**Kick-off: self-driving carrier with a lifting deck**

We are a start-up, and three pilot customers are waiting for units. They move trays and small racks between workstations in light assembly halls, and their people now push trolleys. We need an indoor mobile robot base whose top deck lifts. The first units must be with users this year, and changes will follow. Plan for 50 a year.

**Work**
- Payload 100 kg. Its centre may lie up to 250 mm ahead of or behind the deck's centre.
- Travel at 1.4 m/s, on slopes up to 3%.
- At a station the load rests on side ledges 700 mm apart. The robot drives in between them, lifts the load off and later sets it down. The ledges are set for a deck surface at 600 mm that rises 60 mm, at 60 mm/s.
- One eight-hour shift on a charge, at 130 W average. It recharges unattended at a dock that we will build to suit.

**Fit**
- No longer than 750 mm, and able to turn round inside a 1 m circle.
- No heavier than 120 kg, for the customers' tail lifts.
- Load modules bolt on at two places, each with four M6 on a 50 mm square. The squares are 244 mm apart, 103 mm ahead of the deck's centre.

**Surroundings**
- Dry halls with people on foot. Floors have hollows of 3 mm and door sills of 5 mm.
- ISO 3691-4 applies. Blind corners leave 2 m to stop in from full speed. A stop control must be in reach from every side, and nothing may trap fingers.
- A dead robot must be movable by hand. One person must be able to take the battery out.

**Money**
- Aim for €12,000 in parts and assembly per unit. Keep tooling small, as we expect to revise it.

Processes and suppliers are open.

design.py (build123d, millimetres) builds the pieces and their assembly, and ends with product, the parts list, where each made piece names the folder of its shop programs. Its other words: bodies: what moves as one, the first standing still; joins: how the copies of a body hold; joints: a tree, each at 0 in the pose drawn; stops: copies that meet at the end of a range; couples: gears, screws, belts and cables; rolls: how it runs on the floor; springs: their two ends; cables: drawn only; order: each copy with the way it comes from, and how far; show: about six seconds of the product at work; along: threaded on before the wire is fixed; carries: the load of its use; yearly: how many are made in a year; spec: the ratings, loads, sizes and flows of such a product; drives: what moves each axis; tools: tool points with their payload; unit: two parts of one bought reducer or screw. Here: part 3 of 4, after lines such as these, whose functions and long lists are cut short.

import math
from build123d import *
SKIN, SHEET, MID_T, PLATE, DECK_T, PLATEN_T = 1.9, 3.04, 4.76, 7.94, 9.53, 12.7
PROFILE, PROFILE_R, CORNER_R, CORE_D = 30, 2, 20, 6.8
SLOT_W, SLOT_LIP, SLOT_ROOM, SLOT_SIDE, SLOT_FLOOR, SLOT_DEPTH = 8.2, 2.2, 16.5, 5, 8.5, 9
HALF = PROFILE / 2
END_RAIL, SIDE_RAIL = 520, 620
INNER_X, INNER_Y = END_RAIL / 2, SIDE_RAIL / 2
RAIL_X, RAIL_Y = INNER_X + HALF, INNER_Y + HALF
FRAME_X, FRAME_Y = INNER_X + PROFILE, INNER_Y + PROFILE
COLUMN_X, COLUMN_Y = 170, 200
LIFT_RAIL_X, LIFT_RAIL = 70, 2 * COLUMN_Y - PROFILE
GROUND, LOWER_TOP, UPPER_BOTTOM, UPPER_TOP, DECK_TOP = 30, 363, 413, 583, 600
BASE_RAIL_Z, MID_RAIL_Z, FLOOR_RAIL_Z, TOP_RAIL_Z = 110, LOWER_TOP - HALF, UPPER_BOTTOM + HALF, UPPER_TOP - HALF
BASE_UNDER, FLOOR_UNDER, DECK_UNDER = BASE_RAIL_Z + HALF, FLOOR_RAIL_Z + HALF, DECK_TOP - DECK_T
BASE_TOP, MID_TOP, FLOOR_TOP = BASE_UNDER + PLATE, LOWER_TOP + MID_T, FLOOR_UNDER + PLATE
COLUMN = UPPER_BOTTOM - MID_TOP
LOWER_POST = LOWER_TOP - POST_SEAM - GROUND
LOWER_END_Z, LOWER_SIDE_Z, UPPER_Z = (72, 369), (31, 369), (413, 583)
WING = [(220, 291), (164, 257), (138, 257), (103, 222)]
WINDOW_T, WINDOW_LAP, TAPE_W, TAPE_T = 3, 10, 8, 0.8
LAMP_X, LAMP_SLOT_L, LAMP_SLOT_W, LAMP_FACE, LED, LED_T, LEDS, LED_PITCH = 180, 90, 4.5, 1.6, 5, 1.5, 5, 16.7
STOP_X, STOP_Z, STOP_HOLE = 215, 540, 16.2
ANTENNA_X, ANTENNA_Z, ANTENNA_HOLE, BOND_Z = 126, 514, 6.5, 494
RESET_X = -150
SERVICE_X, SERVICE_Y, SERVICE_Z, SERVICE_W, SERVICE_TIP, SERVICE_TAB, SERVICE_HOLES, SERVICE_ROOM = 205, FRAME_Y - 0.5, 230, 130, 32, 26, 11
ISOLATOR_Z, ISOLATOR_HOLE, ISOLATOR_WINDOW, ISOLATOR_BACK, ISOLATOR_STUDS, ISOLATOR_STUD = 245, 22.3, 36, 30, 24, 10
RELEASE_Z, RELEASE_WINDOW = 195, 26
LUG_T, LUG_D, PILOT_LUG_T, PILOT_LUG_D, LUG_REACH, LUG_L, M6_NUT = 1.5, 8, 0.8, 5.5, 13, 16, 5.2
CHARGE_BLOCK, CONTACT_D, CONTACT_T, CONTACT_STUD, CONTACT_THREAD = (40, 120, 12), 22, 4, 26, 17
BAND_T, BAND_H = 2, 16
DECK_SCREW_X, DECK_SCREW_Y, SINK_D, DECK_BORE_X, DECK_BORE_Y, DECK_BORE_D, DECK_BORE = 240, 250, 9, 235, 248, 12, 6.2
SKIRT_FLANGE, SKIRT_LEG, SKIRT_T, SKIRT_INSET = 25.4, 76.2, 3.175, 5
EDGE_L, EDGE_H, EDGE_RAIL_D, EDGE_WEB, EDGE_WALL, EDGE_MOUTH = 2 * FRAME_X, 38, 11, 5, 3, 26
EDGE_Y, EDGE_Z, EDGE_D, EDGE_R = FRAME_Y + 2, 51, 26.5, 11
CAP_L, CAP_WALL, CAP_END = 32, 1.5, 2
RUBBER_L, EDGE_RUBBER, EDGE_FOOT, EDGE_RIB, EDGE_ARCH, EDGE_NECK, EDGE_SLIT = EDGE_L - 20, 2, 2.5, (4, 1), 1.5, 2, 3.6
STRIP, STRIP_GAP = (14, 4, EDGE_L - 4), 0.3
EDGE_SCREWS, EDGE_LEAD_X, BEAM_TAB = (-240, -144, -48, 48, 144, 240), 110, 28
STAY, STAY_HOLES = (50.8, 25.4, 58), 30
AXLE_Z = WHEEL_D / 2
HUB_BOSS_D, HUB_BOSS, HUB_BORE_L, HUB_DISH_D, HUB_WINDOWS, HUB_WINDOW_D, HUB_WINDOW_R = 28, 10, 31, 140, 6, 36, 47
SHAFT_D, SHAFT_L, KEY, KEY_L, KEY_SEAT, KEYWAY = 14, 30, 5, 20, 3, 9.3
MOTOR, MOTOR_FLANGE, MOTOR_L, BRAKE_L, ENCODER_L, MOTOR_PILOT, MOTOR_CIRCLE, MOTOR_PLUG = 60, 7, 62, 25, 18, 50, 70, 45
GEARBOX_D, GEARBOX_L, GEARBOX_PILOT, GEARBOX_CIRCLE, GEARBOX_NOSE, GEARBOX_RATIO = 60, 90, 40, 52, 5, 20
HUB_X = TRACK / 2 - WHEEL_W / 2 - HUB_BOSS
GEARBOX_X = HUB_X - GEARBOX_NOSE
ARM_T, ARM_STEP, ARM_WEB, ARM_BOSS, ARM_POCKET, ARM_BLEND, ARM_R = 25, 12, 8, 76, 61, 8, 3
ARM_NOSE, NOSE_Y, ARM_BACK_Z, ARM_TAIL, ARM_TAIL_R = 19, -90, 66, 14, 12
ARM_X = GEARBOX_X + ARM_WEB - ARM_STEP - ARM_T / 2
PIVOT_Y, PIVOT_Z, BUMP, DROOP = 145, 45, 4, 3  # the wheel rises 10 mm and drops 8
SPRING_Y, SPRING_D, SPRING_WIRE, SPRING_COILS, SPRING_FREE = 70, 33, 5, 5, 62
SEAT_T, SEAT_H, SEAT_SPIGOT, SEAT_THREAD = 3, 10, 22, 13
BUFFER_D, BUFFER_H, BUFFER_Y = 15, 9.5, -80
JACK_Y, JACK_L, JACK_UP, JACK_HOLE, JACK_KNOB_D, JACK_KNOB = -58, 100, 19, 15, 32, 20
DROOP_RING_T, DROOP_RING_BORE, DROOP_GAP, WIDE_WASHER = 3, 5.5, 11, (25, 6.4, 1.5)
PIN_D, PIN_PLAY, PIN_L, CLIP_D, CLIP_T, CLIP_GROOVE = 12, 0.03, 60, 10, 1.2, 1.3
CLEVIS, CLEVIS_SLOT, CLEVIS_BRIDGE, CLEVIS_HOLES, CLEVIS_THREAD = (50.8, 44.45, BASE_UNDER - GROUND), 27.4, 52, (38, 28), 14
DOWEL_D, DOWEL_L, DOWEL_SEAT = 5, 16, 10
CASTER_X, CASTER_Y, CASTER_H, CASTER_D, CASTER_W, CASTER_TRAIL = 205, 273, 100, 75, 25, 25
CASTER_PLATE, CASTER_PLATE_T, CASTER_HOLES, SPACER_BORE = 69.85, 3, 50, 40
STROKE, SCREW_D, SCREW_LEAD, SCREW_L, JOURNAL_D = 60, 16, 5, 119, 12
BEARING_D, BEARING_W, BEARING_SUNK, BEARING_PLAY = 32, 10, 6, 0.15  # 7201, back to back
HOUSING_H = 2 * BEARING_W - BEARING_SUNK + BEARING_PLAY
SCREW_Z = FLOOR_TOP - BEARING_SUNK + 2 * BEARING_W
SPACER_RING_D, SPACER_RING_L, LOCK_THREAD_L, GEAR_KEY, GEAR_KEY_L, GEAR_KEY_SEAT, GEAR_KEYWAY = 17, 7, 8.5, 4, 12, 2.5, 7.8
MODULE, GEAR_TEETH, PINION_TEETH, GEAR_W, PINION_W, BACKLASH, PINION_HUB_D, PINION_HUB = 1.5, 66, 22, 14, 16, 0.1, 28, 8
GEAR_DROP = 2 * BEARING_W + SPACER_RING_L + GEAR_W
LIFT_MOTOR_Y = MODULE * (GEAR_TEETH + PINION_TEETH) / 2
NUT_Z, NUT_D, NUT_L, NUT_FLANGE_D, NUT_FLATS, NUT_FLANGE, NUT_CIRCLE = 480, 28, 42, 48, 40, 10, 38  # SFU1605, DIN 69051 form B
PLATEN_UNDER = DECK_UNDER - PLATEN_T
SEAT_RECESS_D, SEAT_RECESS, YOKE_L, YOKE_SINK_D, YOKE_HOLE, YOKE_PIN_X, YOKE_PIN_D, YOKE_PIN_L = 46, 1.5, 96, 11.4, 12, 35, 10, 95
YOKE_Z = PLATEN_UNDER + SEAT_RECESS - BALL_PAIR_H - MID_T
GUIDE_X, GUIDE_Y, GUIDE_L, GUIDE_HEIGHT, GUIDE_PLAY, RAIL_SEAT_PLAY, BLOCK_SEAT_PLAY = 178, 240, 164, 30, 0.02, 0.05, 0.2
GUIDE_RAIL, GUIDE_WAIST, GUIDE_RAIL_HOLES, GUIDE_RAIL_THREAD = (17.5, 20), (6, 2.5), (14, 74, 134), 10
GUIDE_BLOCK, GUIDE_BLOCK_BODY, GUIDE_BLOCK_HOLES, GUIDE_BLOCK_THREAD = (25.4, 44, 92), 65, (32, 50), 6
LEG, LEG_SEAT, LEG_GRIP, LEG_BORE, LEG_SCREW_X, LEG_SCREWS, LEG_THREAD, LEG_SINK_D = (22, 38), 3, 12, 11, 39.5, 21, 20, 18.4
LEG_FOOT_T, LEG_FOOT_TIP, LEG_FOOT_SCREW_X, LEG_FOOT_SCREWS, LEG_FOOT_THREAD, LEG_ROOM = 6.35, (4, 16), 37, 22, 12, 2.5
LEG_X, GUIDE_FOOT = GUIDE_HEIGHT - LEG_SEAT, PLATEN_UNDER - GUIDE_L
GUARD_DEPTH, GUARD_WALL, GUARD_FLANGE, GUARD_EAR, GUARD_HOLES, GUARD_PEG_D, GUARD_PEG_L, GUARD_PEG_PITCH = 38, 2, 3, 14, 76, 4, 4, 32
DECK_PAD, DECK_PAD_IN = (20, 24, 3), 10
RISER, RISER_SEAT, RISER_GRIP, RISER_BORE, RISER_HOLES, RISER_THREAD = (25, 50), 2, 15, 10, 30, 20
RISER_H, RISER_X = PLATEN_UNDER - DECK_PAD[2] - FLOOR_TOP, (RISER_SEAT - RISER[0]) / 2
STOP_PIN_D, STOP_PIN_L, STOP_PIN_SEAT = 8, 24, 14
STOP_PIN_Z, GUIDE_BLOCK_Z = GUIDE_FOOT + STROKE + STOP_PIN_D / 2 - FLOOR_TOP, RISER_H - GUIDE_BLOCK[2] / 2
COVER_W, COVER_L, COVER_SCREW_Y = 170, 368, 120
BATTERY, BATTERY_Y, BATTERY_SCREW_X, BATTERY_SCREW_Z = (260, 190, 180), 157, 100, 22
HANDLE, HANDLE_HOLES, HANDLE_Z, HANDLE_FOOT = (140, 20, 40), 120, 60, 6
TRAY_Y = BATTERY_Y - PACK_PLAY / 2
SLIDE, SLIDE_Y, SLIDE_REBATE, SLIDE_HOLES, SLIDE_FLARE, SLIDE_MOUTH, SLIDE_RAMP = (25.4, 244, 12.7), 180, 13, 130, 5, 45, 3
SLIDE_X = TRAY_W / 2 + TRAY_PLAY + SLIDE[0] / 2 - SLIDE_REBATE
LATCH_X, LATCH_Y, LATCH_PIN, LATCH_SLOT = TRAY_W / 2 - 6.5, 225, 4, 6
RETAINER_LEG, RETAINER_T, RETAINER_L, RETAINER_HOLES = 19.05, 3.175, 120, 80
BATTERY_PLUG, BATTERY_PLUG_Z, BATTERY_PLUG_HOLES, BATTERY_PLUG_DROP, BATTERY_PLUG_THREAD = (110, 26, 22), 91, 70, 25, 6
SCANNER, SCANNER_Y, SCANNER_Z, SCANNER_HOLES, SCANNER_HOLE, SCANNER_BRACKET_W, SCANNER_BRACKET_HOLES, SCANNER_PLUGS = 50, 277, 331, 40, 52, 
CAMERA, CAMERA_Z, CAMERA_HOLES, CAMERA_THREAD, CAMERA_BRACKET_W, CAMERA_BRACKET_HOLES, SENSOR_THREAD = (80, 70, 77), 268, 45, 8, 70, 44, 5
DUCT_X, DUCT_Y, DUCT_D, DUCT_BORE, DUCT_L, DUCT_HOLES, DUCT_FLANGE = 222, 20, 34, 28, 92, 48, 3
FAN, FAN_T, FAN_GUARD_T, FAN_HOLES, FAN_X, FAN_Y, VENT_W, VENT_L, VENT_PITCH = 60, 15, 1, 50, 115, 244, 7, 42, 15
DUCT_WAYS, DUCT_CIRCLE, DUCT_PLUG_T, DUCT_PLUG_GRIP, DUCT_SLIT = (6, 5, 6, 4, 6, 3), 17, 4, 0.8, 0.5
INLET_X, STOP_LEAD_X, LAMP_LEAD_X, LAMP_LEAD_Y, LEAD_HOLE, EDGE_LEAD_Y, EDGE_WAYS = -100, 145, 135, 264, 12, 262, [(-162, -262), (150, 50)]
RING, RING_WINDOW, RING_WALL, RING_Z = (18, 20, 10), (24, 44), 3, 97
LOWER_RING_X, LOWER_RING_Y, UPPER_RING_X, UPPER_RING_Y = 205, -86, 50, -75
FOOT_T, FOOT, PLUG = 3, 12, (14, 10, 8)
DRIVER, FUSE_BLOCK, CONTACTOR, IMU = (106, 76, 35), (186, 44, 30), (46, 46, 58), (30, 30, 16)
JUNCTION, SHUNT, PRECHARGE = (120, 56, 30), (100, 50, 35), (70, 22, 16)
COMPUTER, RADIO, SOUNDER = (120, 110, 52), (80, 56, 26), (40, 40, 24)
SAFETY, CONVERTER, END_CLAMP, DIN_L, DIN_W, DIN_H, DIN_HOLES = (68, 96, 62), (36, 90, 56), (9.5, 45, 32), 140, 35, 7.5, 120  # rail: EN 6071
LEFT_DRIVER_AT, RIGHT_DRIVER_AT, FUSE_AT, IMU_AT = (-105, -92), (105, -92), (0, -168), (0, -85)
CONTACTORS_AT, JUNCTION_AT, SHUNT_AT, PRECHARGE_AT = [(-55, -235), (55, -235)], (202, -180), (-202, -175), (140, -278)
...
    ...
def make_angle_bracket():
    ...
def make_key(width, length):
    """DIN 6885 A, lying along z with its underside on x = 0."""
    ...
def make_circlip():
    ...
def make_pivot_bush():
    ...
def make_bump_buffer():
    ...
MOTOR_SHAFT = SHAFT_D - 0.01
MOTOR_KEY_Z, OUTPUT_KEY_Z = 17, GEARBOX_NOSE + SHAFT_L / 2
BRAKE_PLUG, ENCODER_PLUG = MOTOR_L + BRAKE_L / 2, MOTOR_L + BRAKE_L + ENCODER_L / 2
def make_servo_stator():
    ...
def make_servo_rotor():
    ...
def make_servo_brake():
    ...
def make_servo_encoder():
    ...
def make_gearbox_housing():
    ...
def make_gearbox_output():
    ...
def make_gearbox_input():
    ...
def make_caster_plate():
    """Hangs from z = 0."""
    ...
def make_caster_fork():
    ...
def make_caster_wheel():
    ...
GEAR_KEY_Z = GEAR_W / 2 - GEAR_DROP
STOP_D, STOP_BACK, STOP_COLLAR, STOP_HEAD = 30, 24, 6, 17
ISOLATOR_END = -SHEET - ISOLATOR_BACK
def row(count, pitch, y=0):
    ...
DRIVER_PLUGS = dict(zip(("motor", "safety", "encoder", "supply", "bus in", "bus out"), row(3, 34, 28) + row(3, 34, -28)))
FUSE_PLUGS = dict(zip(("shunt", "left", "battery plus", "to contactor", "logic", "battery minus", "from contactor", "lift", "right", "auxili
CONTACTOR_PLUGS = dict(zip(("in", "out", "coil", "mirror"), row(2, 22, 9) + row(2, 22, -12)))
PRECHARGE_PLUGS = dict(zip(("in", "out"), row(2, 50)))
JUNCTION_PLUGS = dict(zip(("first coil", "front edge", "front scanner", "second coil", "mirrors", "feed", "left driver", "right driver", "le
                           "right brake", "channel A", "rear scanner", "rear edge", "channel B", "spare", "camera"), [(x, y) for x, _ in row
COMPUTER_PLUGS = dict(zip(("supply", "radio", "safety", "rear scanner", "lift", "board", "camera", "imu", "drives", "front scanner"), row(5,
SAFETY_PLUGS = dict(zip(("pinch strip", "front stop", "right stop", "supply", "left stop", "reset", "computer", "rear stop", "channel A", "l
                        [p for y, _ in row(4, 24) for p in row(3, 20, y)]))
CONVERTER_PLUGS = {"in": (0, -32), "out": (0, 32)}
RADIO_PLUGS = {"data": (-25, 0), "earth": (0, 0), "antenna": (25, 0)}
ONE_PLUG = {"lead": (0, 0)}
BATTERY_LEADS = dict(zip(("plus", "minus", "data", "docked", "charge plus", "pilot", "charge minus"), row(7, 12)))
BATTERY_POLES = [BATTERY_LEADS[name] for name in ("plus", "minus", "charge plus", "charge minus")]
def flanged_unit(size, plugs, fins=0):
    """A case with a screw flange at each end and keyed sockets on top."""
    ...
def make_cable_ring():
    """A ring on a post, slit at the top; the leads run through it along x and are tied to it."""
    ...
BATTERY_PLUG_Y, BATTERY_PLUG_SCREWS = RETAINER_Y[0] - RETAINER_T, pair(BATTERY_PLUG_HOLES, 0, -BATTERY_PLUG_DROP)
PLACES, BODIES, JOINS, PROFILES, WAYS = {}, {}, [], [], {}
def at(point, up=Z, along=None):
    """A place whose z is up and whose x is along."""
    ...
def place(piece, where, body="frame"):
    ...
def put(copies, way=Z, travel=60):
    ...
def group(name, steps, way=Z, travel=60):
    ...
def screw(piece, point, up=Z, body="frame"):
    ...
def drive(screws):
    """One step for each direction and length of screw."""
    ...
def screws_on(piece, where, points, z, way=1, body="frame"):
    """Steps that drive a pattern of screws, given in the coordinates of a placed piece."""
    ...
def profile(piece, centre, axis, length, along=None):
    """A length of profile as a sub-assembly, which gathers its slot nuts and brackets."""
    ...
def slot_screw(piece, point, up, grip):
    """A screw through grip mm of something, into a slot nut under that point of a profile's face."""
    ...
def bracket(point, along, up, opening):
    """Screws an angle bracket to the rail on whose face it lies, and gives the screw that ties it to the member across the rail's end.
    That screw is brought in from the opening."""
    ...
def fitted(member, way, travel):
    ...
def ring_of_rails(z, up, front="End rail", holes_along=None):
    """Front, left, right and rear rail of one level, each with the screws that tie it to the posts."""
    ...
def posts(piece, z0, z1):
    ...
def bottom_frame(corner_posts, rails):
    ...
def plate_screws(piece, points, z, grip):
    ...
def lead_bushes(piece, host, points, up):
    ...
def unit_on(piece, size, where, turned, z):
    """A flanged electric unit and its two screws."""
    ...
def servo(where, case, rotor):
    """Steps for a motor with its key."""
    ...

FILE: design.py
def drive_unit(s, side):
    """Arm, gearbox, motor, wheel, spring and pivot of one side, with its bump buffer and the jack screw that carries its droop stop."""
    out, arm, wheel, rotor = X * s, f"{side} arm", f"{side} wheel", f"{side} rotor"
    face, hub_at = at((s * GEARBOX_X, 0, AXLE_Z), out, Z), at((s * HUB_X, 0, AXLE_Z), out, Z)
    motor_at, pivot = face * Pos(0, 0, -GEARBOX_L), Vector(s * ARM_X, PIVOT_Y, PIVOT_Z)
    lever = place(f"{side.capitalize()} swing arm", at((s * ARM_X, 0, AXLE_Z), out, Y), arm)
    bushes = [place("Pivot bush", at(pivot + X * (k * ARM_T / 2), X * k), arm) for k in SIDES]
    gearbox = [place("Gearbox housing", face, arm), place("Gearbox output", face, wheel), place("Gearbox input", face, rotor)]
    key = place("Key 5x5x20", face * Pos(SHAFT_D / 2 - KEY_SEAT, 0, OUTPUT_KEY_Z), wheel)
    hub, tyre = place("Wheel hub", hub_at, wheel), place("Tyre", hub_at, wheel)
    JOINS.extend([[key, gearbox[1], "press"], [tyre, hub, "glue"], *[[bush, lever, "press"] for bush in bushes]])
    clevis_at, low_seat, high_seat = at((s * ARM_X, PIVOT_Y, BASE_UNDER)), at((s * ARM_X, SPRING_Y, ARM_BACK_Z)), at((s * ARM_X, SPRING_Y, BASE_UNDER), -Z)
    clevis, dowels = place("Pivot clevis", clevis_at), [place("Clevis dowel", clevis_at * Pos(x, y, -DOWEL_SEAT)) for x, y in pair(CLEVIS_HOLES[0])]
    JOINS.extend([dowel, clevis, "press"] for dowel in dowels)
    unit = [put(lever), put(bushes[0], -X, 15), put(bushes[1], X, 15), put(gearbox, -out, 70),
            *screws_on("Button screw M5x16", face, circle_of(GEARBOX_CIRCLE), ARM_WEB, body=arm),
            *group(f"{side} motor", servo(motor_at, arm, rotor), -out, 40),
            *screws_on("Cap screw M5x16", motor_at, circle_of(MOTOR_CIRCLE), -MOTOR_FLANGE, -1, arm),
            put(key, Z, 10), *group(f"{side} tyred wheel", [put(hub), put(tyre, out, 40)], out, 45),
            put(place("Shaft washer", hub_at * Pos(0, 0, HUB_BORE_L), wheel), out, 20),
            *screws_on("Cap screw M5x16", hub_at, [(0, 0)], HUB_BORE_L + SHEET, body=wheel),
            put(place("Spring seat", low_seat, arm), Z, 20), *screws_on("Cap screw M6x20", low_seat, [(0, 0)], SEAT_H, body=arm),
            put(place("Suspension spring", low_seat * Pos(0, 0, SEAT_T)), Z, 20),
            put(clevis, Z, 50), put(dowels, Z, 15), put(place("Pivot pin", at(pivot, X)), -out, PIN_L),
            put([place("Circlip", at(pivot + X * (k * PIN_GROOVE), X * k, Z)) for k in SIDES], -Z, 20)]
    # The wheel hangs 17 mm lower while the clevis is bolted on, with its spring free; the arm is then levered up, and the droop stop goes on under its nose.
    under_ring = at((s * ARM_X, JACK_Y, AXLE_Z - ARM_NOSE / 2 - DROOP_GAP - DROOP_RING_T), -Z)
    ring, washer = place("Droop ring", under_ring * Pos(0, 0, -DROOP_RING_T)), place("Wide washer", under_ring)
    knob = place("Jack screw", at((s * ARM_X, JACK_Y, BASE_TOP + JACK_UP)))
    JOINS.extend([[ring, washer, "glue"], [ring, knob, "press"]])
    jack = [put(knob), put(place("Nut M6", at((s * ARM_X, JACK_Y, BASE_TOP))), -Z, JACK_L)]
    return [put(place("Bump buffer", at((s * ARM_X, BUFFER_Y, BASE_UNDER), -Z)), -Z, 20),
            put(place("Spring seat", high_seat), -Z, 20), *screws_on("Cap screw M6x20", high_seat, [(0, 0)], SEAT_H),
            *group(f"{side} drive unit", unit, -Z, 200), *screws_on("Cap screw M6x20", clevis_at, grid(*CLEVIS_HOLES), PLATE),
            *group(f"{side} jack screw with lock nut", jack, Z, JACK_L), *group(f"{side} droop stop", [put(washer), put(ring, Z, 10)], -Z, 25),
            *[put(place("Nut M6", under_ring * Pos(0, 0, WIDE_WASHER[2] + k * M6_NUT)), -Z, 20) for k in range(2)]]


def caster(spot, name):
    spacer = place("Caster spacer", spot)
    parts = [place("Caster plate", spot), place("Caster fork", spot, f"{name} fork"),
             place("Caster wheel", at(spot.position + Vector(0, CASTER_TRAIL, CASTER_D / 2 - CASTER_H), X), f"{name} wheel")]
    return [put(spacer, -Z, 110), put(parts, -Z, 100), *screws_on("Cap screw M6x35", spot, grid(CASTER_HOLES, CASTER_HOLES), -CASTER_PLATE_T, -1)]


def safety_edge(s, name):
    out, along = Y * s, X * s
    spot, beam_at = at((0, s * EDGE_Y, EDGE_Z), along, -Z), at((0, s * EDGE_Y, EDGE_Z), -out, -along)
    rail, rubber, strip = (place(piece, spot) for piece in ("Edge rail", "Edge rubber", "Switch strip"))
    caps = [place("Edge cap", at((k * (EDGE_L / 2 + CAP_END - CAP_L), s * EDGE_Y, EDGE_Z), X * k, Z * (-k * s))) for k in SIDES]
    JOINS.extend([[strip, rubber, "glue"], *[[cap, host, "glue"] for cap in caps for host in (rubber, rail)]])
    # The strip's lead is at the end that goes in last; its plug is passed through rail and beam before the rubber is slid in.
    steps = [put(place("Bumper beam", beam_at)), put(rail, out, 20), *screws_on("Cap screw M5x8", beam_at, [(x, 0) for x in EDGE_SCREWS], SHEET),
             *group(f"{name} rubber with strip", [put(rubber), put(strip, along, EDGE_L)], along, EDGE_L), put(caps[0], -X, 35), put(caps[1], X, 35),
             *lead_bushes("Plate grommet", rail, [(s * EDGE_LEAD_X, s * (EDGE_Y - SHEET), EDGE_Z)], -out)]
    ties = [slot_screw("Cap screw M6x10", (k * INNER_X, s * RAIL_Y, EDGE_Z + t * EDGE_H / 4), X * -k, SHEET) for k in SIDES for t in SIDES]
    under = BASE_RAIL_Z - HALF
    stay = [put(place("Bumper stay", at((0, s * STAY_Y, under - STAY[2] / 2), Z, along)), -Z, 70),
            *drive([slot_screw("Cap screw M6x65", (x, s * RAIL_Y, under), -Z, STAY[2]) for x, _ in pair(STAY_HOLES)])]
    return group(f"{name} safety edge", steps, out, 50) + drive(ties) + stay


def battery_bay():
    """Slides and the front stop with its plug; then the pack on its tray, the latch and the retainer behind it."""
    steps, angles = [], []
    for s, y, piece in zip(SIDES, RETAINER_Y, ("Battery stop", "Battery retainer")):
        slide_at = at((s * SLIDE_X, SLIDE_Y, BASE_TOP), Z, X * s)
        steps += [put(place("Battery slide", slide_at), Z, 30), *screws_on("Cap screw M5x20", slide_at, SLIDE_SCREWS, SLIDE[2])]
        angles.append([put(place(piece, at((0, y, BASE_TOP), X * s, Y * s)), Z if s < 0 else Y, 50),
                       *screws_on("Cap screw M5x10", Location(), pair(RETAINER_HOLES, 0, y + s * RETAINER_HOLE), BASE_TOP + RETAINER_T)])
    plug_at, lip = at((0, BATTERY_PLUG_Y, BASE_TOP + BATTERY_PLUG_Z), Y, -X), TRAY_Y + TRAY_L / 2
    connector = [place("Battery plug", plug_at), *[place("Plug contact", plug_at * Pos(-x, y)) for x, y in BATTERY_POLES]]
    angles[0] += [put(connector, Z, 50), *screws_on("Pan screw M4x8", plug_at, BATTERY_PLUG_SCREWS, RETAINER_T)]
    handle_at = at((0, lip, BASE_TOP + HANDLE_Z), Y)
    pack = [put(place("Battery tray", at((0, TRAY_Y, BASE_TOP), Z, Y))), put(place("Battery", at((0, BATTERY_Y, BASE_TOP + SHEET))), Z, 80),
            *drive([screw("Cap screw M6x10", (s * BATTERY_SCREW_X, lip, BASE_TOP + BATTERY_SCREW_Z), Y) for s in SIDES]),
            put(place("Battery handle", handle_at), Y, 20), *screws_on("Cap screw M6x16", handle_at, pair(HANDLE_HOLES), HANDLE_FOOT)]
    return steps + angles[0] + group("battery pack", pack, Y, 280) + [put(place("Battery latch", at((LATCH_X, LATCH_Y, BASE_TOP + SLIDE[2]), Z, Y)), Z, 20)] + angles[1]


def service_points():
    """The isolator with the brake release, and the charge contacts, each on a bracket at a rear post."""
    bracket_at, charge_at, back = at((-SERVICE_X, SERVICE_Y, SERVICE_Z), Y, -X), at((SERVICE_X, SERVICE_Y, SERVICE_Z), Y, X), Rot(180, 0, 0)
    isolator_at, release_at = (bracket_at * Pos(0, z - SERVICE_Z) for z in (ISOLATOR_Z, RELEASE_Z))
    posts_at = [isolator_at * Pos(x, y, ISOLATOR_END) * back for x, y in pair(ISOLATOR_STUDS)]
    studs_at = [charge_at * Pos(x, y) * back for x, y in CONTACTS]
    isolator = [put(place("Isolator bracket", bracket_at)), put(place("Brake release switch", release_at), Y, 30), put(place("Panel nut M16", release_at * Pos(0, 0, -SHEET) * back), -Y, 30),
                put(place("Battery isolator", isolator_at), -Y, 30), put(place("Panel nut M22", isolator_at), Y, 25),
                put([place("Cable lug", spot * Rot(0, 0, -90)) for spot in posts_at], -Y, 15), put([place("Lock nut M6", spot * Pos(0, 0, LUG_T)) for spot in posts_at], -Y, 15)]
    block, contacts = place("Charge block", charge_at), [place("Charge contact", charge_at * Pos(x, y, CHARGE_BLOCK[2])) for x, y in CONTACTS]
    JOINS.extend([contact, block, "press"] for contact in contacts)
    lugs = list(zip(studs_at, ("Cable lug", "Pilot lug", "Cable lug"), (LUG_T, PILOT_LUG_T, LUG_T)))
    charge = [put(block), put(contacts, Y, 30), put([place("Nut M6", spot) for spot in studs_at], -Y, 20),
              put(place("Charge bracket", charge_at), -Y, 20), *screws_on("Cap screw M5x14", charge_at, CHARGE_BLOCK_SCREWS, -SHEET, -1),
              put([place(piece, spot * Pos(0, 0, M6_NUT) * Rot(0, 0, 180)) for spot, piece, _ in lugs], -Y, 15),
              put([place("Lock nut M6", spot * Pos(0, 0, M6_NUT + thick)) for spot, _, thick in lugs], -Y, 15)]
    steps = []
    for s, name, unit in ((-1, "isolator", isolator), (1, "charge point", charge)):
        ties = [slot_screw("Cap screw M6x10", (s * INNER_X, RAIL_Y, SERVICE_Z + k * SERVICE_HOLES / 2), X * -s, SHEET) for k in SIDES]
        WAYS.update({tie: {"path": [list(X * (-s * SERVICE_W)), list(Y * 40)]} for tie in ties})
        steps += group(name, unit, Y, 60) + drive(ties)
    return steps


def middle_level(rails):
    """The middle plate with the rails and sensors under it."""
    for s, rail in zip(SIDES, (rails[0], rails[3])):
        spot = at((0, s * INNER_Y, SCANNER_Z), Z, Y * -s)
        rail["fittings"] += [put(place("Scanner bracket", spot), Y * -s, 20),
                             *drive([slot_screw("Cap screw M6x10", (x, s * INNER_Y, MID_RAIL_Z), Y * -s, SHEET) for x, _ in pair(SCANNER_BRACKET_HOLES)]),
                             put(place("Laser scanner", spot * Pos(SCANNER_OUT, 0)), Z, 40), *screws_on("Pan screw M3x6", spot, SCANNER_SCREWS, -SHEET, -1)]
    steps = [put(place("Middle plate", at((0, 0, LOWER_TOP))))]
    for rail in rails:
        steps += fitted(rail, -Z, 60)
    steps += plate_screws("Cap screw M6x12", MID_PLATE_SCREWS, LOWER_TOP, MID_T)
    for s in SIDES:
        cross = profile("Cross rail", (0, s * COLUMN_Y, MID_RAIL_Z), X, END_RAIL, Z)
        ties = [bracket((k * INNER_X, s * (COLUMN_Y - HALF), MID_RAIL_Z), X * -k, Y * -s, Z * -60) for k in SIDES]
        if s < 0:
            camera_at = at((0, -CAMERA_Y, CAMERA_Z), -Y)
            cross["fittings"] += [put(place("Camera bracket", at((0, -COLUMN_Y, MID_RAIL_Z - HALF), Z, -Y)), -Z, 20),
                                  *drive([slot_screw("Cap screw M6x10", (x, -COLUMN_Y, MID_RAIL_Z - HALF), -Z, SHEET) for x, _ in pair(CAMERA_BRACKET_HOLES)]),
                                  put(place("Depth camera", camera_at), -Y, 20), *screws_on("Cap screw M5x10", camera_at, pair(CAMERA_HOLES), -SHEET, -1)]
        steps += fitted(cross, -Z, 60) + drive(ties)
    return group("middle level", steps, Z, 130) + drive([tie for rail in rails for tie in rail["ties"]])


def lift():
    floor, shoulder, nut_at = at((0, 0, FLOOR_TOP)), at((0, 0, SCREW_Z), Z, Y), at((0, 0, NUT_Z))
    steps = [put(place("Bearing housing", floor), Z, 20)]
    for k in (2, 1):
        spot = shoulder * Pos(0, 0, -k * BEARING_W)
        steps.append(put([place("Bearing outer ring", spot), place("Bearing inner ring", spot, "ball screw")], Z, 30))
    steps += [put(place("Bearing cap", floor * Pos(0, 0, HOUSING_H)), Z, 10), *screws_on("Cap screw M5x25", floor, HOUSING_SCREWS, HOUSING_H + SHEET)]
    shaft, yoke_at = place("Ball screw", shoulder, "ball screw"), at((0, 0, YOKE_Z))
    jack = [put([shaft, place("Ball nut", nut_at, "deck")]), put(place("Ram", nut_at * Pos(0, 0, NUT_FLANGE), "deck"), Z, 110),
            *screws_on("Cap screw M5x20", nut_at, NUT_SCREWS, 0, -1, "deck"), put(place("Ram yoke", yoke_at, "deck"), Z, 30),
            *screws_on("Sunk screw M5x16", yoke_at, circle_of(NUT_CIRCLE), MID_T - (YOKE_SINK_D - 2.24 * 5) / 2, body="deck")]
    key = place("Key 4x4x12", shoulder * Pos(JOURNAL_D / 2 - GEAR_KEY_SEAT, 0, GEAR_KEY_Z), "ball screw")
    JOINS.append([key, shaft, "press"])
    steps += [*group("screw jack", jack, Z, 60), put(place("Gear spacer", shoulder * Pos(0, 0, GEAR_W - GEAR_DROP), "ball screw"), -Z, 30), put(key, Y, 10),
              put(place("Lift gear", shoulder * Pos(0, 0, -GEAR_DROP), "ball screw"), -Z, 30), put(place("Bearing nut", at((0, 0, SCREW_Z - GEAR_DROP), -Z), "ball screw"), -Z, 15)]
    motor_at, mesh = at((0, LIFT_MOTOR_Y, FLOOR_TOP), -Z, Y), Rot(0, 0, 180 / PINION_TEETH)
    pinion_at = motor_at * mesh * Pos(0, 0, SHAFT_L - 2) * Rot(180, 0, 0)
    case = [place(piece, motor_at) for piece in ("Servo stator", "Servo brake", "Servo encoder")]
    rotor, key = place("Servo rotor", motor_at * mesh, "lift rotor"), place("Key 5x5x20", motor_at * mesh * Pos(SHAFT_D / 2 - KEY_SEAT, 0, MOTOR_KEY_Z), "lift rotor")
    JOINS.append([key, rotor, "press"])
    grub = screw("Set screw M4x6", (pinion_at * Pos(0, MOTOR_SHAFT / 2 + 6, PINION_W + PINION_HUB / 2)).position, Plane(pinion_at).y_dir, "lift rotor")
    motor = [put(case + [rotor]), put(key, Plane(pinion_at).x_dir, 10), put(place("Lift pinion", pinion_at, "lift rotor"), -Z, 30), *drive([grub])]
    steps += [*group("lift motor", motor, Z, 40), *screws_on("Cap screw M5x14", motor_at, circle_of(MOTOR_CIRCLE), -MOTOR_FLANGE, -1),
              put(place("Gear cover", at((0, 0, UPPER_BOTTOM - SKIN))), -Z, 20),
              *drive([slot_screw("Button screw M5x10", (x, y, UPPER_BOTTOM), -Z, SKIN) for x, y in grid(2 * LIFT_RAIL_X, 2 * COVER_SCREW_Y)])]
    return steps


def guide(n, s, y):
    """Leg, rail, block and riser of one corner, built on the bench."""
    out = X * s
    floor, foot, under = at((s * GUIDE_X, y, FLOOR_TOP), Z, out), at((s * GUIDE_X, y, GUIDE_FOOT), Z, out), at((s * GUIDE_X, y, GUIDE_FOOT), -Z, out)
    riser, pin = place("Guide riser", floor), place("Stop pin", at((s * (GUIDE_X - STOP_PIN_SEAT), y, FLOOR_TOP + STOP_PIN_Z), out))
    JOINS.append([pin, riser, "press"])
    steps = [put(place("Guide leg", foot, "deck")), put([place("Guide rail", foot, "deck"), place("Guide block", floor * Pos(0, 0, GUIDE_BLOCK_Z))], -out, 20),
             *drive([screw("Cap screw M6x20", (s * (GUIDE_X + GUIDE_HEIGHT + LEG_GRIP), y, GUIDE_FOOT + z), out, "deck") for z in GUIDE_RAIL_HOLES]),
             put(place("Leg foot", under, "deck"), -Z, 10), *screws_on("Sunk screw M5x16", under, LEG_FOOT_TAPS, LEG_FOOT_T - (YOKE_SINK_D - 2.24 * 5) / 2, body="deck"),
             *group(f"riser {n} with pin", [put(riser), put(pin, out, 20)], -out, 20),
             *drive([screw("Cap screw M5x20", (s * (GUIDE_X - RISER_GRIP), *p), -out) for p in grid(*GUIDE_BLOCK_HOLES, y, FLOOR_TOP + GUIDE_BLOCK_Z)])]
    return group(f"guide {n}", steps, -Z, 20)


def carriage():
    """The platen goes in with its legs and their risers. The rails set each riser within the play of its screws,
    and only then are the risers screwed tight from below. The platen rests on the ram through a swivel, so the nut takes thrust alone."""
    platen_at, swivel_at = at((0, 0, PLATEN_UNDER)), at((0, 0, YOKE_Z + MID_T))
    platen, swivel = place("Platen", platen_at, "deck"), [place(piece, swivel_at, "deck") for piece in ("Spherical washer", "Spherical seat")]
    pins = [place("Yoke pin", at((x, y, DECK_UNDER - YOKE_PIN_L)), "deck") for x, y in YOKE_PINS]
    pads = [place("Deck stop pad", at((x, y, PLATEN_UNDER - DECK_PAD[2])), "deck") for x, y in grid(2 * (GUIDE_X + RISER_X), 2 * (GUIDE_Y - DECK_PAD_IN))]
    JOINS.extend([*[[pin, platen, "press"] for pin in pins], *[[pad, platen, "glue"] for pad in pads], [platen, swivel[1], "rests"], [swivel[0], "Ram yoke-1", "rests"]])
    steps = [put(platen), put(pins, -Z, 20), put(pads, -Z, 20)]
    for n, (s, y) in enumerate([(s, t * GUIDE_Y) for s in SIDES for t in SIDES], 1):
        steps += guide(n, s, y)
    steps += screws_on("Sunk screw M8x30", platen_at, PLATEN_SCREWS, PLATEN_T - (LEG_SINK_D - 2.24 * 8) / 2, body="deck")
    return [put(swivel, Z, 30), *group("carriage", steps, Z, 190), *screws_on("Cap screw M8x25", Location(), RISER_SCREWS, FLOOR_UNDER, -1)]


def leg_guards():
    """They go on over the legs' feet once the risers are tight."""
    cups = [place("Leg guard", at((x, y, FLOOR_UNDER), Z, X if x > 0 else -X)) for x, y in LEG_WAYS]
    return [put(cups, -Z, 90), *screws_on("Cap screw M4x10", Location(), GUARD_SCREWS, FLOOR_UNDER - GUARD_FLANGE, -1)]


def deck():
    """It is the upper tier's lid, and goes on when all is wired; its four screws, and a module's eight, free it again from above."""
    top = at((0, 0, DECK_TOP))
    plate, band = place("Deck", at((0, 0, DECK_UNDER)), "deck"), place("Deck edge band", at((0, 0, DECK_TOP - BAND_H)), "deck")
    JOINS.append([band, plate, "glue"])
    skirts = [place(piece, at(out * (inner - SKIRT_INSET) + Z * DECK_UNDER, out.cross(-Z), out), "deck")
              for piece, axis, inner in (("End skirt", Y, INNER_Y), ("Side skirt", X, INNER_X)) for out in (-axis, axis)]
    steps = [put(plate), {"put": [band], "in_place": "wound"}, put(skirts, -Z, 20), *screws_on("Sunk screw M4x16", top, SKIRT_SCREWS, 0, body="deck"),
             put([place("Nut M4", at((x, y, DECK_UNDER - SKIRT_T), -Z), "deck") for x, y in SKIRT_SCREWS], -Z, 10)]
    return [*group("deck with skirts", steps, Z, 90), *screws_on("Cap screw M6x16", top, DECK_SCREWS, -DECK_BORE, body="deck")]


SAFETY_AT, CONVERTER_AT = (DIN_AT[0] + 19, DIN_AT[1]), (DIN_AT[0] - 35, DIN_AT[1])


def upper_electrics():
    floor, steps = at((0, 0, FLOOR_TOP)), []
    for unit in FLOOR_UNITS:
        steps += unit_on(*unit, FLOOR_TOP)
    rail = place("DIN rail", at((*DIN_AT, FLOOR_TOP)))
    modules = [place(piece, at((*where, FLOOR_TOP))) for piece, where in (("Safety controller", SAFETY_AT), ("DC converter", CONVERTER_AT))]
    ends = (CONVERTER_AT[0] - (CONVERTER[0] + END_CLAMP[0]) / 2, SAFETY_AT[0] + (SAFETY[0] + END_CLAMP[0]) / 2)
    modules += [place("Rail end stop", at((x, DIN_AT[1], FLOOR_TOP))) for x in ends]
    plugs = [place("Duct plug", at((x, y, FLOOR_TOP - DUCT_PLUG_T), Z, X * s)) for s, (x, y) in zip(SIDES, DUCTS)]
    JOINS.extend([*[[module, rail, "snap"] for module in modules], *[[piece, f"Cable duct-{n}", "press"] for n, piece in enumerate(plugs, 1)]])
    return steps + [put(rail, Z, 20), *screws_on("Pan screw M4x8", floor, pair(DIN_HOLES, *DIN_AT), 1), *[put(module, Z, 40) for module in modules],
                    put([place("Board standoff", at((x, y, FLOOR_TOP))) for x, y in BOARD_POSTS], Z, 10),
                    put(place("Power board", at((*BOARD_AT, FLOOR_TOP + STANDOFF))), Z, 30), *screws_on("Pan screw M3x6", floor, BOARD_POSTS, STANDOFF + BOARD[2]),
                    *[put([place(piece, at((x, y, FLOOR_TOP + z))) for x, y in FANS], Z, 30) for piece, z in (("Fan", 0), ("Fan guard", FAN_T))],
                    *screws_on("Cap screw M4x25", floor, FAN_SCREWS, FAN_T + FAN_GUARD_T),
                    *lead_bushes("Plate grommet", "Upper floor-1", [(x, y, FLOOR_TOP) for x, y in LAMP_WAYS], Z),
                    put([place("Cable duct", at((x, y, FLOOR_TOP))) for x, y in DUCTS], Z, DUCT_L + 5), *screws_on("Cap screw M4x10", floor, DUCT_SCREWS, DUCT_FLANGE), put(plugs, Z, 15)]

def upper_tier():
    """It is built and wired on a bench, with the leads for the lower tier hanging from its ducts, where the slit plugs go in last.
    The ducts lead it onto the middle plate, and four screws from above, through floor and columns, hold it there."""
    columns = [profile("Column", (x, y, MID_TOP + COLUMN / 2), Z, COLUMN) for x, y in COLUMNS]
    corner_posts = posts("Upper post", UPPER_BOTTOM, UPPER_TOP)
    bottom, top = ring_of_rails(FLOOR_RAIL_Z, Z, "Cross rail"), ring_of_rails(TOP_RAIL_Z, -Z, "Cross rail", Z)
    steps, column_ties = bottom_frame(corner_posts, bottom), []
    for s in SIDES:
        cross = profile("Cross rail", (0, s * COLUMN_Y, FLOOR_RAIL_Z), X, END_RAIL, Z)
        ties = [bracket((k * INNER_X, s * (COLUMN_Y - HALF), FLOOR_RAIL_Z), X * -k, Y * -s, Z * -60) for k in SIDES]
        column_ties += [bracket((k * COLUMN_X + t * HALF, s * COLUMN_Y, UPPER_BOTTOM), X * t, -Z, Z * -60) for k in SIDES for t in SIDES]
        steps += fitted(cross, -Z, 70) + drive(ties)
    for column in columns:
        steps += fitted(column, -Z, 40)
    steps += drive(column_ties)
    for s in SIDES:
        rail = profile("Lift rail", (s * LIFT_RAIL_X, 0, FLOOR_RAIL_Z), Y, LIFT_RAIL)
        ties = [bracket((s * (LIFT_RAIL_X + HALF), k * LIFT_RAIL / 2, FLOOR_RAIL_Z), Y * -k, X * s, Z * -60) for k in SIDES]
        steps += fitted(rail, Z, 40) + drive(ties)
    lamps = [place("Indicator lamp", at((s * LAMP_X, -FRAME_Y, FLOOR_RAIL_Z), -Y)) for s in SIDES]
    JOINS.extend([lamp, bottom[0]["name"], "glue"] for lamp in lamps)
    leds = [place("Indicator LED", at((s * LAMP_X + x, LAMP_FACE - FRAME_Y, FLOOR_RAIL_Z), -Y)) for s in SIDES for x, _ in row(LEDS, LED_PITCH)]
    JOINS.extend([led, lamps[k // LEDS], "solder"] for k, led in enumerate(leds))
    steps += [put(lamps + leds, -Y, 15), *lead_bushes("Rail lead bush", bottom[0]["name"], [(s * COLUMN_X, -INNER_Y, FLOOR_RAIL_Z) for s in SIDES], Y),
              put(place("Upper floor", at((0, 0, FLOOR_UNDER))), Z, 150), *plate_screws("Cap screw M6x16", FLOOR_SCREWS, FLOOR_UNDER, PLATE), *lift()]
    for rail in top:
        steps += fitted(rail, Z, 70) + drive(rail["ties"])
    strip = place("Pinch strip", at((0, 0, UPPER_TOP)))
    JOINS.extend([strip, rail["name"], "glue"] for rail in top)
    steps += [put(strip, Z, 20), *lead_bushes("Rail lead bush", top[0]["name"], [(-COLUMN_X, -RAIL_Y, UPPER_TOP - PROFILE)], -Z)]
    return group("upper tier", steps + upper_electrics() + carriage() + leg_guards(), Z, 70) + plate_screws("Cap screw M8x100", COLUMNS, LOWER_TOP, FLOOR_TOP - LOWER_TOP)


def facing(out):
    """The outer face of the panels on one side: x across as seen from outside, y the height above the floor."""
    return at(out * ((FRAME_X if out.X else FRAME_Y) + SKIN), out, Z.cross(out))


def through_panel(pieces, nut, out, x, z):
    spot = facing(out) * Pos(x, z)
    return [put([place(piece, spot) for piece in pieces], out, 50), put(place(nut, spot * Pos(0, 0, -SKIN) * Rot(180, 0, 0)), -out, 45)]


def panels():
    steps, stop = [], ("Stop switch", "Stop button")
    for piece, out, heights, points in (("Lower front panel", -Y, LOWER_END_Z, LOWER_END_SCREWS), ("Lower rear panel", Y, LOWER_END_Z, LOWER_END_SCREWS),
                                        ("Lower side panel", -X, LOWER_SIDE_Z, LOWER_SIDE_SCREWS), ("Lower side panel", X, LOWER_SIDE_Z, LOWER_SIDE_SCREWS),
                                        ("Upper front panel", -Y, UPPER_Z, UPPER_END_SCREWS), ("Upper rear panel", Y, UPPER_Z, UPPER_END_SCREWS),
                                        ("Upper side panel", -X, UPPER_Z, UPPER_SIDE_SCREWS), ("Upper side panel", X, UPPER_Z, UPPER_SIDE_SCREWS)):
        face = facing(out)
        name = place(piece, face * Pos(0, heights[0], -SKIN))
        extras = []
        if piece == "Lower front panel":
            tape_at = face * Pos(0, (WING[0][1] + WING[-1][1]) / 2, -SKIN - TAPE_T)
            tape, window = place("Window tape", tape_at), place("Wing window", tape_at * Pos(0, 0, -WINDOW_T))
            JOINS.extend([[tape, name, "glue"], [window, tape, "glue"]])
            extras = [put(tape, -out, 10), put(window, -out, 10)]
        if heights == UPPER_Z:
            extras = through_panel(stop, "Panel nut M16", out, 0 if out.X else STOP_X, STOP_Z)
        if piece == "Upper front panel":
            extras += [*through_panel(["Antenna"], "Antenna nut", out, ANTENNA_X, ANTENNA_Z), *screws_on("Pan screw M5x10", face, [(ANTENNA_X, BOND_Z)], 0),
                       put(place("Nut M5", face * Pos(ANTENNA_X, BOND_Z, -SKIN) * Rot(180, 0, 0)), -out, 12)]
        if piece == "Upper rear panel":
            extras += through_panel(["Reset button"], "Panel nut M16", out, RESET_X, STOP_Z)
        steps += group(name.lower().replace("-", " ") + " complete", [put(name), *extras], out, 60) if extras else [put(name, out, 30)]
        steps += drive([slot_screw("Pan screw M5x10", (face * Pos(x, z, -SKIN)).position, out, SKIN) for x, z in points])
    return steps


CASTERS = {f"{end} {side} caster": (s * CASTER_X, t * CASTER_Y) for t, end in zip(SIDES, ("front", "rear")) for s, side in zip(SIDES, ("left", "right"))}


def assemble():
    corner_posts = posts("Lower post", GROUND, GROUND + LOWER_POST)
    steps = bottom_frame(corner_posts, ring_of_rails(BASE_RAIL_Z, Z))
    steps += [put(place("Base plate", at((0, 0, BASE_UNDER))), Z, 250), *plate_screws("Cap screw M6x16", BASE_SCREWS, BASE_UNDER, PLATE)]
    steps += safety_edge(-1, "front") + safety_edge(1, "rear") + lead_bushes("Plate grommet", "Base plate-1", [(x, y, BASE_TOP) for x, y in EDGE_WAYS], Z)
    for name, (x, y) in CASTERS.items():
        steps += caster(at((x, y, CASTER_H)), name)
    for unit in BASE_UNITS:
        steps += unit_on(*unit, BASE_TOP)
    steps += drive_unit(-1, "left") + drive_unit(1, "right")
    steps += battery_bay() + middle_level(ring_of_rails(MID_RAIL_Z, -Z)) + upper_tier() + service_points() + deck() + panels()
    for member in PROFILES:
        member["steps"][1:] = [step for step in member["steps"][1:] if step["put"]] + member["fittings"]
    return steps


ORDER = assemble()

# Harness

def plug(plugs, name, size, where, floor, turned=False):
    """The mouth of a socket on top of an electric unit."""
    x, y = plugs[name]
    return Vector(where[0] + (-y if turned else x), where[1] + (x if turned else y), floor + size[2] + PLUG[2])


def lead(d, corners, finish="black rubber", first="frame"):
    """A cable along straight runs between the corners, which it rounds at a radius of 3.4 diameters."""
    corners = [Vector(c) for c in corners]
    ways = [(b - a).normalized() for a, b in zip(corners, corners[1:])]
    points = [(corners[0], ways[0])]
    for corner, before, after in zip(corners[1:], ways, ways[1:]):
        reach = 3.4 * d * math.tan(math.radians(before.get_angle(after)) / 2)
        points += [(corner - before * reach, before), (corner + after * reach, after)]
    points.append((corners[-1], ways[-1]))
    return {"d": d, "finish": finish, "through": [[first if k == 0 else "frame", [round(v, 2) for v in p], [round(v, 3) for v in way]] for k, (p, way) in enumerate(points)]}


def level(z, *points):
    return [Vector(*tuple(p)[:2], z) for p in points]


def arch(a, b, z, *via):
    """Up from one socket, across at height z, and down into the other."""
    return [a, *level(z, a, *via, b), b]


def lane(across, high):
    """A lead's place in a cable ring, in steps from its middle."""
    return across * RING_WINDOW[0] / 4, RING_Z + high * RING_WINDOW[1] / 6


def sockets(plugs, size, where, floor, turned=False):
    return {name: plug(plugs, name, size, where, floor, turned) for name in plugs}


def harness():
    left, right = (sockets(DRIVER_PLUGS, DRIVER, where, BASE_TOP) for where in (LEFT_DRIVER_AT, RIGHT_DRIVER_AT))
    first, second = (sockets(CONTACTOR_PLUGS, CONTACTOR, where, BASE_TOP) for where in CONTACTORS_AT)
    fuse, junction = sockets(FUSE_PLUGS, FUSE_BLOCK, FUSE_AT, BASE_TOP), sockets(JUNCTION_PLUGS, JUNCTION, JUNCTION_AT, BASE_TOP, True)
    precharge, shunt = sockets(PRECHARGE_PLUGS, PRECHARGE, PRECHARGE_AT, BASE_TOP), plug(ONE_PLUG, "lead", SHUNT, SHUNT_AT, BASE_TOP)
    hoist, computer = sockets(DRIVER_PLUGS, DRIVER, LIFT_DRIVER_AT, FLOOR_TOP, True), sockets(COMPUTER_PLUGS, COMPUTER, COMPUTER_AT, FLOOR_TOP, True)
    safety, converter = sockets(SAFETY_PLUGS, SAFETY, SAFETY_AT, FLOOR_TOP), sockets(CONVERTER_PLUGS, CONVERTER, CONVERTER_AT, FLOOR_TOP)
    radio = sockets(RADIO_PLUGS, RADIO, RADIO_AT, FLOOR_TOP)
    board = {k: Vector(BOARD_AT[0] + x, BOARD_AT[1] + y, FLOOR_TOP + STANDOFF + BOARD[2]) for k, (x, y) in BOARD_PLUGS.items()}
    pack = {k: Vector(x, BATTERY_PLUG_Y - BATTERY_PLUG[2] / 2, BASE_TOP + BATTERY_PLUG_Z + BATTERY_PLUG[1] / 2) for k, (x, _) in BATTERY_LEADS.items()}
    left_ways, right_ways = (circle_of(DUCT_CIRCLE, len(DUCT_WAYS), start, *where) for start, where in zip((180, 0), DUCTS))
    skin_x, skin_y, red, grey, yellow = FRAME_X + SKIN, FRAME_Y + SKIN, "red rubber", "grey rubber", "yellow rubber"

    def lower_ring(s, across, high):
        """Rearward through the ring beside a drive wheel."""
        x, z = lane(across, high)
        return [Vector(s * (LOWER_RING_X + x), LOWER_RING_Y + y, BASE_TOP + z) for y in (-14, 14)]

    def upper_rings(across, high):
        """From left to right through both rings, clear of the ram."""
        y, z = lane(across, high)
        return [Vector(s * (UPPER_RING_X + 18), UPPER_RING_Y + y, FLOOR_TOP + z) for s in SIDES]

    def rise(socket, run):
        """Up from a socket to the height of a run, and along it."""
        return [socket, *level(run[0].Z, socket), *run]

    def drop(run, socket, *via):
        return [*run, *level(Vector(run[-1]).Z, *via, socket), socket]

    def climb(run, way, high, end, *via):
        """From a run in the lower tier up a duct, and down into a socket of the upper tier."""
        return [*run, *level(run[-1].Z, way), *level(high, way, *via, end), end]

    def from_stop(x, y, high, *via):
        """Down behind the panel, in under the deck skirt, and up again."""
        return [(x, y, STOP_Z - 5), *level(490, (x, y), *via), *level(high, via[-1])]

    lugs = [(spot * Pos(LUG_REACH, 0, LUG_L)).position for spot in PLACES["Cable lug"] + PLACES["Pilot lug"]]
    stud, contacts = sorted(lugs[:2], key=lambda p: p.X), sorted(lugs[2:], key=lambda p: p.Z)
    power = [lead(7, [pack["plus"], *level(276, pack["plus"], (-170, pack["plus"].Y), (stud[0].X, 110)), stud[0] - Y * 60, stud[0]], red),
             lead(7, drop([stud[1], stud[1] - Y * 200, *lower_ring(-1, -1, 2)[::-1]], fuse["battery plus"]), red),
             lead(7, arch(pack["minus"], fuse["battery minus"], 284)),
             lead(7, arch(fuse["to contactor"], first["in"], 232), red), lead(7, arch(first["out"], second["in"], 228), red),
             lead(7, arch(second["out"], fuse["from contactor"], 232), red),
             lead(3, arch(second["in"] + X * 5.5, precharge["in"], 212), red), lead(3, arch(second["out"] + X * 5.5, precharge["out"], 217), red),
             lead(7, arch(fuse["left"], left["supply"], 201)), lead(7, arch(fuse["right"], right["supply"], 201)), lead(7, arch(fuse["shunt"], shunt, 204)),
             lead(4, arch(fuse["auxiliary"], junction["feed"], 192)),
             lead(6, climb(rise(fuse["lift"], lower_ring(1, -1, 2)), right_ways[4], 530, hoist["supply"])),
             lead(6, climb(rise(fuse["logic"], lower_ring(-1, 1, 1)), left_ways[2], 525, board["supply"])),
             lead(4, drop(rise(board["converter"], upper_rings(-1, -2)), converter["in"])), lead(4, drop(rise(board["safety"], upper_rings(-1, 0)), safety["supply"])),
             lead(4, drop(rise(converter["out"], upper_rings(1, -2)[::-1]), computer["supply"]))]
    for k, (name, d, colour) in enumerate((("charge minus", 6, "black rubber"), ("pilot", 3, grey), ("charge plus", 6, red))):
        power.append(lead(d, [contacts[k], contacts[k] - Y * 50, *level(262 + 10 * k, (162 + 10 * k, 110), (162 + 10 * k, pack[name].Y), pack[name]), pack[name]], colour))
    motors = []
    for s, side, driver in zip(SIDES, ("left", "right"), (left, right)):
        for end, d, back, high, colour in ((driver["motor"], 7, MOTOR_PLUG, 225, "orange rubber"), (driver["encoder"], 5, ENCODER_PLUG, 200, "green rubber"),
                                           (junction[f"{side} brake"], 4, BRAKE_PLUG, 231 - 21 * s, yellow)):
            motors.append(lead(d, arch(Vector(s * (GEARBOX_X - GEARBOX_L - back), 0, AXLE_Z + MOTOR / 2 + 10), end, high), colour, f"{side} arm"))
    stator, brake, encoder = (Vector(0, LIFT_MOTOR_Y + MOTOR / 2 + 10, FLOOR_TOP + z) for z in (MOTOR_PLUG, BRAKE_PLUG, ENCODER_PLUG))
    motors += [lead(7, [stator, stator + Y * 35, (45, stator.Y + 35, 520), *level(520, hoist["motor"]), hoist["motor"]], "orange rubber"),
               lead(5, drop([encoder], hoist["encoder"], (0, hoist["encoder"].Y)), "green rubber"),
               lead(4, drop([brake, brake + Y * 20, (60, brake.Y + 20, 536)], safety["lift brake"]), yellow)]
    imu = plug(ONE_PLUG, "lead", IMU, IMU_AT, BASE_TOP)
    eye, eye_field = (Vector(s * (CAMERA[0] / 2 + PLUG[2]), -CAMERA_Y - CAMERA[2] / 2, CAMERA_Z) for s in SIDES)
    scanner = {s: [Vector(s * (SCANNER / 2 + 8), s * (SCANNER_Y + k * SCANNER_PLUGS / 2), SCANNER_Z + 11) for k in SIDES] for s in SIDES}
    (front_data, front_field), (rear_data, rear_field), across = scanner[-1], scanner[1], upper_rings(1, 2)
    data = [lead(6, climb(rise(left["bus in"], lower_ring(-1, -1, 0)), left_ways[4], 553, computer["drives"]), grey),
            lead(6, arch(left["bus out"], right["bus in"], 212, (0, -135)), grey), lead(5, arch(pack["data"], right["bus out"], 276), grey),
            lead(5, arch(computer["lift"], hoist["bus in"], 560, (60, 165)), grey),
            lead(3, climb(rise(imu, lower_ring(-1, -1, -2)), left_ways[5], 545, computer["imu"], (-226, 60)), grey),
            lead(4, climb([eye, eye - X * 60, *lower_ring(-1, 1, 2)], left_ways[3], 536, computer["camera"]), grey),
            lead(5, climb([front_data, front_data - X * 100, *level(275, front_data - X * 100), *lower_ring(-1, 1, -1)], left_ways[1], 562, computer["front scanner"], (-240, 70)), grey),
            lead(5, drop([rear_data, rear_data + X * 150, *level(305, rear_data + X * 150, right_ways[1]), *level(across[0].Z, right_ways[1], (120, -20)), *across[::-1]],
                         computer["rear scanner"], (-76, 100)), grey),
            lead(4, arch(computer["board"], board["data"], 531), grey), lead(4, drop(rise(computer["radio"], upper_rings(-1, 2)), radio["data"], (92, -110)), grey),
            lead(5, drop(rise(computer["safety"], upper_rings(1, 0)), safety["computer"]), grey),
            lead(2, [(ANTENNA_X, 14 - skin_y, ANTENNA_Z), (ANTENNA_X, 25 - FRAME_Y, ANTENNA_Z), *level(498, (ANTENNA_X, 25 - FRAME_Y), radio["antenna"]), radio["antenna"]]),
            lead(2, [(ANTENNA_X, 10 - skin_y, BOND_Z), *level(BOND_Z, (ANTENNA_X, 19 - FRAME_Y), radio["earth"]), radio["earth"]], "green rubber")]
    stop_x, stop_y, release = skin_x - STOP_BACK + 3, skin_y - STOP_BACK + 3, Vector(-SERVICE_X, SERVICE_Y - STOP_BACK, RELEASE_Z)
    rear_run, left_run = upper_rings(1, 1), upper_rings(-1, 1)
    guards = [lead(4, drop(from_stop(STOP_X, -stop_y, 545, (STOP_LEAD_X, -stop_y), (STOP_LEAD_X, -190)), safety["front stop"]), yellow),
              lead(4, drop([*from_stop(-STOP_X, stop_y, rear_run[0].Z, (-STOP_LEAD_X, stop_y), (-STOP_LEAD_X, 200), (-60, 200)), *level(rear_run[0].Z, (-84, -40)), *rear_run], safety["rear stop"], (130, -72)), yellow),
              lead(4, drop([*from_stop(-stop_x, 0, left_run[0].Z, (-225, -70)), *left_run], safety["left stop"], (130, -95)), yellow),
              lead(4, drop(from_stop(stop_x, 0, 540, (230, -131)), safety["right stop"]), yellow),
              lead(4, drop(from_stop(-RESET_X, stop_y, 569, (STOP_LEAD_X, 200), (195, 170)), safety["reset"], (205, -80)), yellow),
              lead(3, [(-COLUMN_X, -RAIL_Y, UPPER_TOP), *level(475, (-COLUMN_X, -RAIL_Y), (-90, -RAIL_Y), (-90, -200)), *level(552, (-90, -200), safety["pinch strip"]), safety["pinch strip"]], yellow),
              lead(5, arch(safety["lift driver"], hoist["safety"], 543), yellow),
              lead(6, climb(rise(junction["channel A"], lower_ring(1, 1, 0)), right_ways[0], 553, safety["channel A"], (222, -50)), yellow),
              lead(6, climb(rise(junction["channel B"], lower_ring(1, 1, -2)), right_ways[2], 544, safety["channel B"]), yellow),
              lead(3, arch(first["coil"], junction["first coil"], 241, (-66, -204), (60, -204)), yellow), lead(3, arch(second["coil"], junction["second coil"], 223, (100, -262)), yellow),
              lead(3, arch(first["mirror"], second["mirror"] - X * 3, 218, (30, -268)), yellow), lead(3, arch(second["mirror"] + X * 3, junction["mirrors"], 228), yellow),
              lead(5, arch(left["safety"], junction["left driver"], 256), yellow), lead(5, arch(right["safety"], junction["right driver"], 219), yellow),
              lead(5, drop([release, release - Y * 22, (-185, 200, 223), *level(223, (-185, -20)), *lower_ring(-1, -1, -1)[::-1], (-160, -145, 223), (-140, -150, 266)], junction["release"]), yellow),
              lead(3, drop([pack["docked"], *level(266, pack["docked"], (120, -10)), *lower_ring(1, -1, 1)[::-1]], junction["dock"]), yellow),
              lead(4, drop([front_field, front_field - X * 40, *level(314, front_field - X * 40, (60, -270))], junction["front scanner"]), yellow),
              lead(4, drop([eye_field, eye_field + X * 30, (150, -200, 278)], junction["camera"]), yellow),
              lead(4, drop([rear_field, rear_field + X * 125, *level(290, rear_field + X * 125), (205, 100, 240), *lower_ring(1, -1, 0)[::-1]], junction["rear scanner"]), yellow)]
    for s, end, way in zip(SIDES, ("front", "rear"), EDGE_WAYS):
        channel, down = s * (EDGE_Y + EDGE_WEB + EDGE_SLIT / 2), (s * (EDGE_LEAD_X - 3), s * EDGE_LEAD_Y)
        run = lower_ring(1, -1, -2)[::-1] if s > 0 else level(248, (-60, -200), (60, -200))
        guards.append(lead(3, drop([(s * (STRIP[2] / 2 - 2), s * (EDGE_Y + STRIP_Y), EDGE_Z), *level(EDGE_Z, (s * (STRIP[2] / 2 - 2), channel), (down[0], channel), down),
                                    *level(BASE_RAIL_Z, down, way), *level(run[0].Z, way), *run], junction[f"{end} edge"]), yellow))
    small = [lead(3, arch(board["sounder"], plug(ONE_PLUG, "lead", SOUNDER, SOUNDER_AT, FLOOR_TOP), 503))]
    for s, side in zip(SIDES, ("left", "right")):
        fan, lamp = Vector(s * FAN_X, FAN_Y - FAN / 2, FLOOR_TOP + FAN_T / 2), Vector(s * COLUMN_X, SLOT_DEPTH - FRAME_Y, FLOOR_RAIL_Z)
        small += [lead(3, [fan, *level(fan.Z, (fan.X, 196), (3 * s - 58, 196), (3 * s - 58, -20)), *level(512 + 3 * s, (3 * s - 70, -45), board[f"{side} fan"]), board[f"{side} fan"]]),
                  lead(3, [lamp, *level(lamp.Z, (lamp.X, -LAMP_LEAD_Y), (s * LAMP_LEAD_X, -LAMP_LEAD_Y)), *level(503 + 5 * s, (s * LAMP_LEAD_X, -LAMP_LEAD_Y), board[f"{side} lamp"]), board[f"{side} lamp"]])]
    return power + motors + data + guards + small


def copies(piece, shape):
    return [where * shape for where in PLACES[piece]]


if __name__ == "__main__":
    assembly = Compound(children=[
        *copies("Lower post", make_lower_post()),  # Lower post
        *copies("Column", make_column()),  # Column
        *copies("End rail", make_end_rail()),  # End rail
        *copies("Side rail", make_side_rail()),  # Side rail
        *copies("Angle bracket", make_angle_bracket()),  # Angle bracket
        *copies("Base plate", make_base_plate()),  # Base plate
        *copies("Edge rail", make_edge_rail()),  # Edge rail
        *copies("Edge rubber", make_edge_rubber()),  # Edge rubber
        *copies("Switch strip", make_switch_strip()),  # Switch strip
        *copies("Edge cap", make_edge_cap()),  # Edge cap
        *copies("Bumper beam", make_bumper_beam()),  # Bumper beam
        *copies("Bumper stay", make_bumper_stay()),  # Bumper stay
        *copies("Caster plate", make_caster_plate()),  # Caster plate
        *copies("Caster fork", make_caster_fork()),  # Caster fork
        *copies("Caster wheel", make_caster_wheel()),  # Caster wheel
        *copies("Caster spacer", make_caster_spacer()),  # Caster spacer
        *copies("Left swing arm", make_left_swing_arm()),  # Left swing arm
        *copies("Right swing arm", make_right_swing_arm()),  # Right swing arm
        *copies("Suspension spring", make_suspension_spring()),  # Suspension spring
        *copies("Spring seat", make_spring_seat()),  # Spring seat
        *copies("Droop ring", make_droop_ring()),  # Droop ring
        *copies("Pivot bush", make_pivot_bush()),  # Pivot bush
        *copies("Gearbox housing", make_gearbox_housing()),  # Gearbox housing
        *copies("Gearbox output", make_gearbox_output()),  # Gearbox output
        *copies("Gearbox input", make_gearbox_input()),  # Gearbox input
        *copies("Key 5x5x20", make_key(KEY, KEY_L)),  # Key 5x5x20
        *copies("Wheel hub", make_wheel_hub()),  # Wheel hub
        *copies("Tyre", make_tyre()),  # Tyre
        *copies("Servo stator", make_servo_stator()),  # Servo stator
        *copies("Servo brake", make_servo_brake()),  # Servo brake
        *copies("Servo encoder", make_servo_encoder()),  # Servo encoder
        *copies("Servo rotor", make_servo_rotor()),  # Servo rotor
        *copies("Shaft washer", make_shaft_washer()),  # Shaft washer
        *copies("Pivot clevis", make_pivot_clevis()),  # Pivot clevis
        *copies("Clevis dowel", make_dowel(DOWEL_D, DOWEL_L)),  # Clevis dowel
        *copies("Pivot pin", make_pivot_pin()),  # Pivot pin
        *copies("Circlip", make_circlip()),  # Circlip
        *copies("Bump buffer", make_bump_buffer()),  # Bump buffer
        *copies("Jack screw", make_jack_screw()),  # Jack screw
        *copies("Servo driver", flanged_unit(DRIVER, DRIVER_PLUGS, 5)),  # Servo driver
        *copies("Fuse block", flanged_unit(FUSE_BLOCK, FUSE_PLUGS)),  # Fuse block
        *copies("Inertial unit", flanged_unit(IMU, ONE_PLUG)),  # Inertial unit
        *copies("Contactor", flanged_unit(CONTACTOR, CONTACTOR_PLUGS)),  # Contactor
        *copies("Precharge resistor", flanged_unit(PRECHARGE, PRECHARGE_PLUGS)),  # Precharge resistor
        *copies("Shunt regulator", flanged_unit(SHUNT, ONE_PLUG)),  # Shunt regulator
        *copies("Junction box", flanged_unit(JUNCTION, JUNCTION_PLUGS)),  # Junction box
        *copies("Cable ring", make_cable_ring()),  # Cable ring
        *copies("Battery slide", make_battery_slide()),  # Battery slide
        *copies("Battery retainer", make_battery_retainer()),  # Battery retainer
        *copies("Battery stop", make_battery_stop()),  # Battery stop
        *copies("Battery latch", make_battery_latch()),  # Battery latch
        *copies("Battery handle", make_battery_handle()),  # Battery handle
        *copies("Battery tray", make_battery_tray()),  # Battery tray
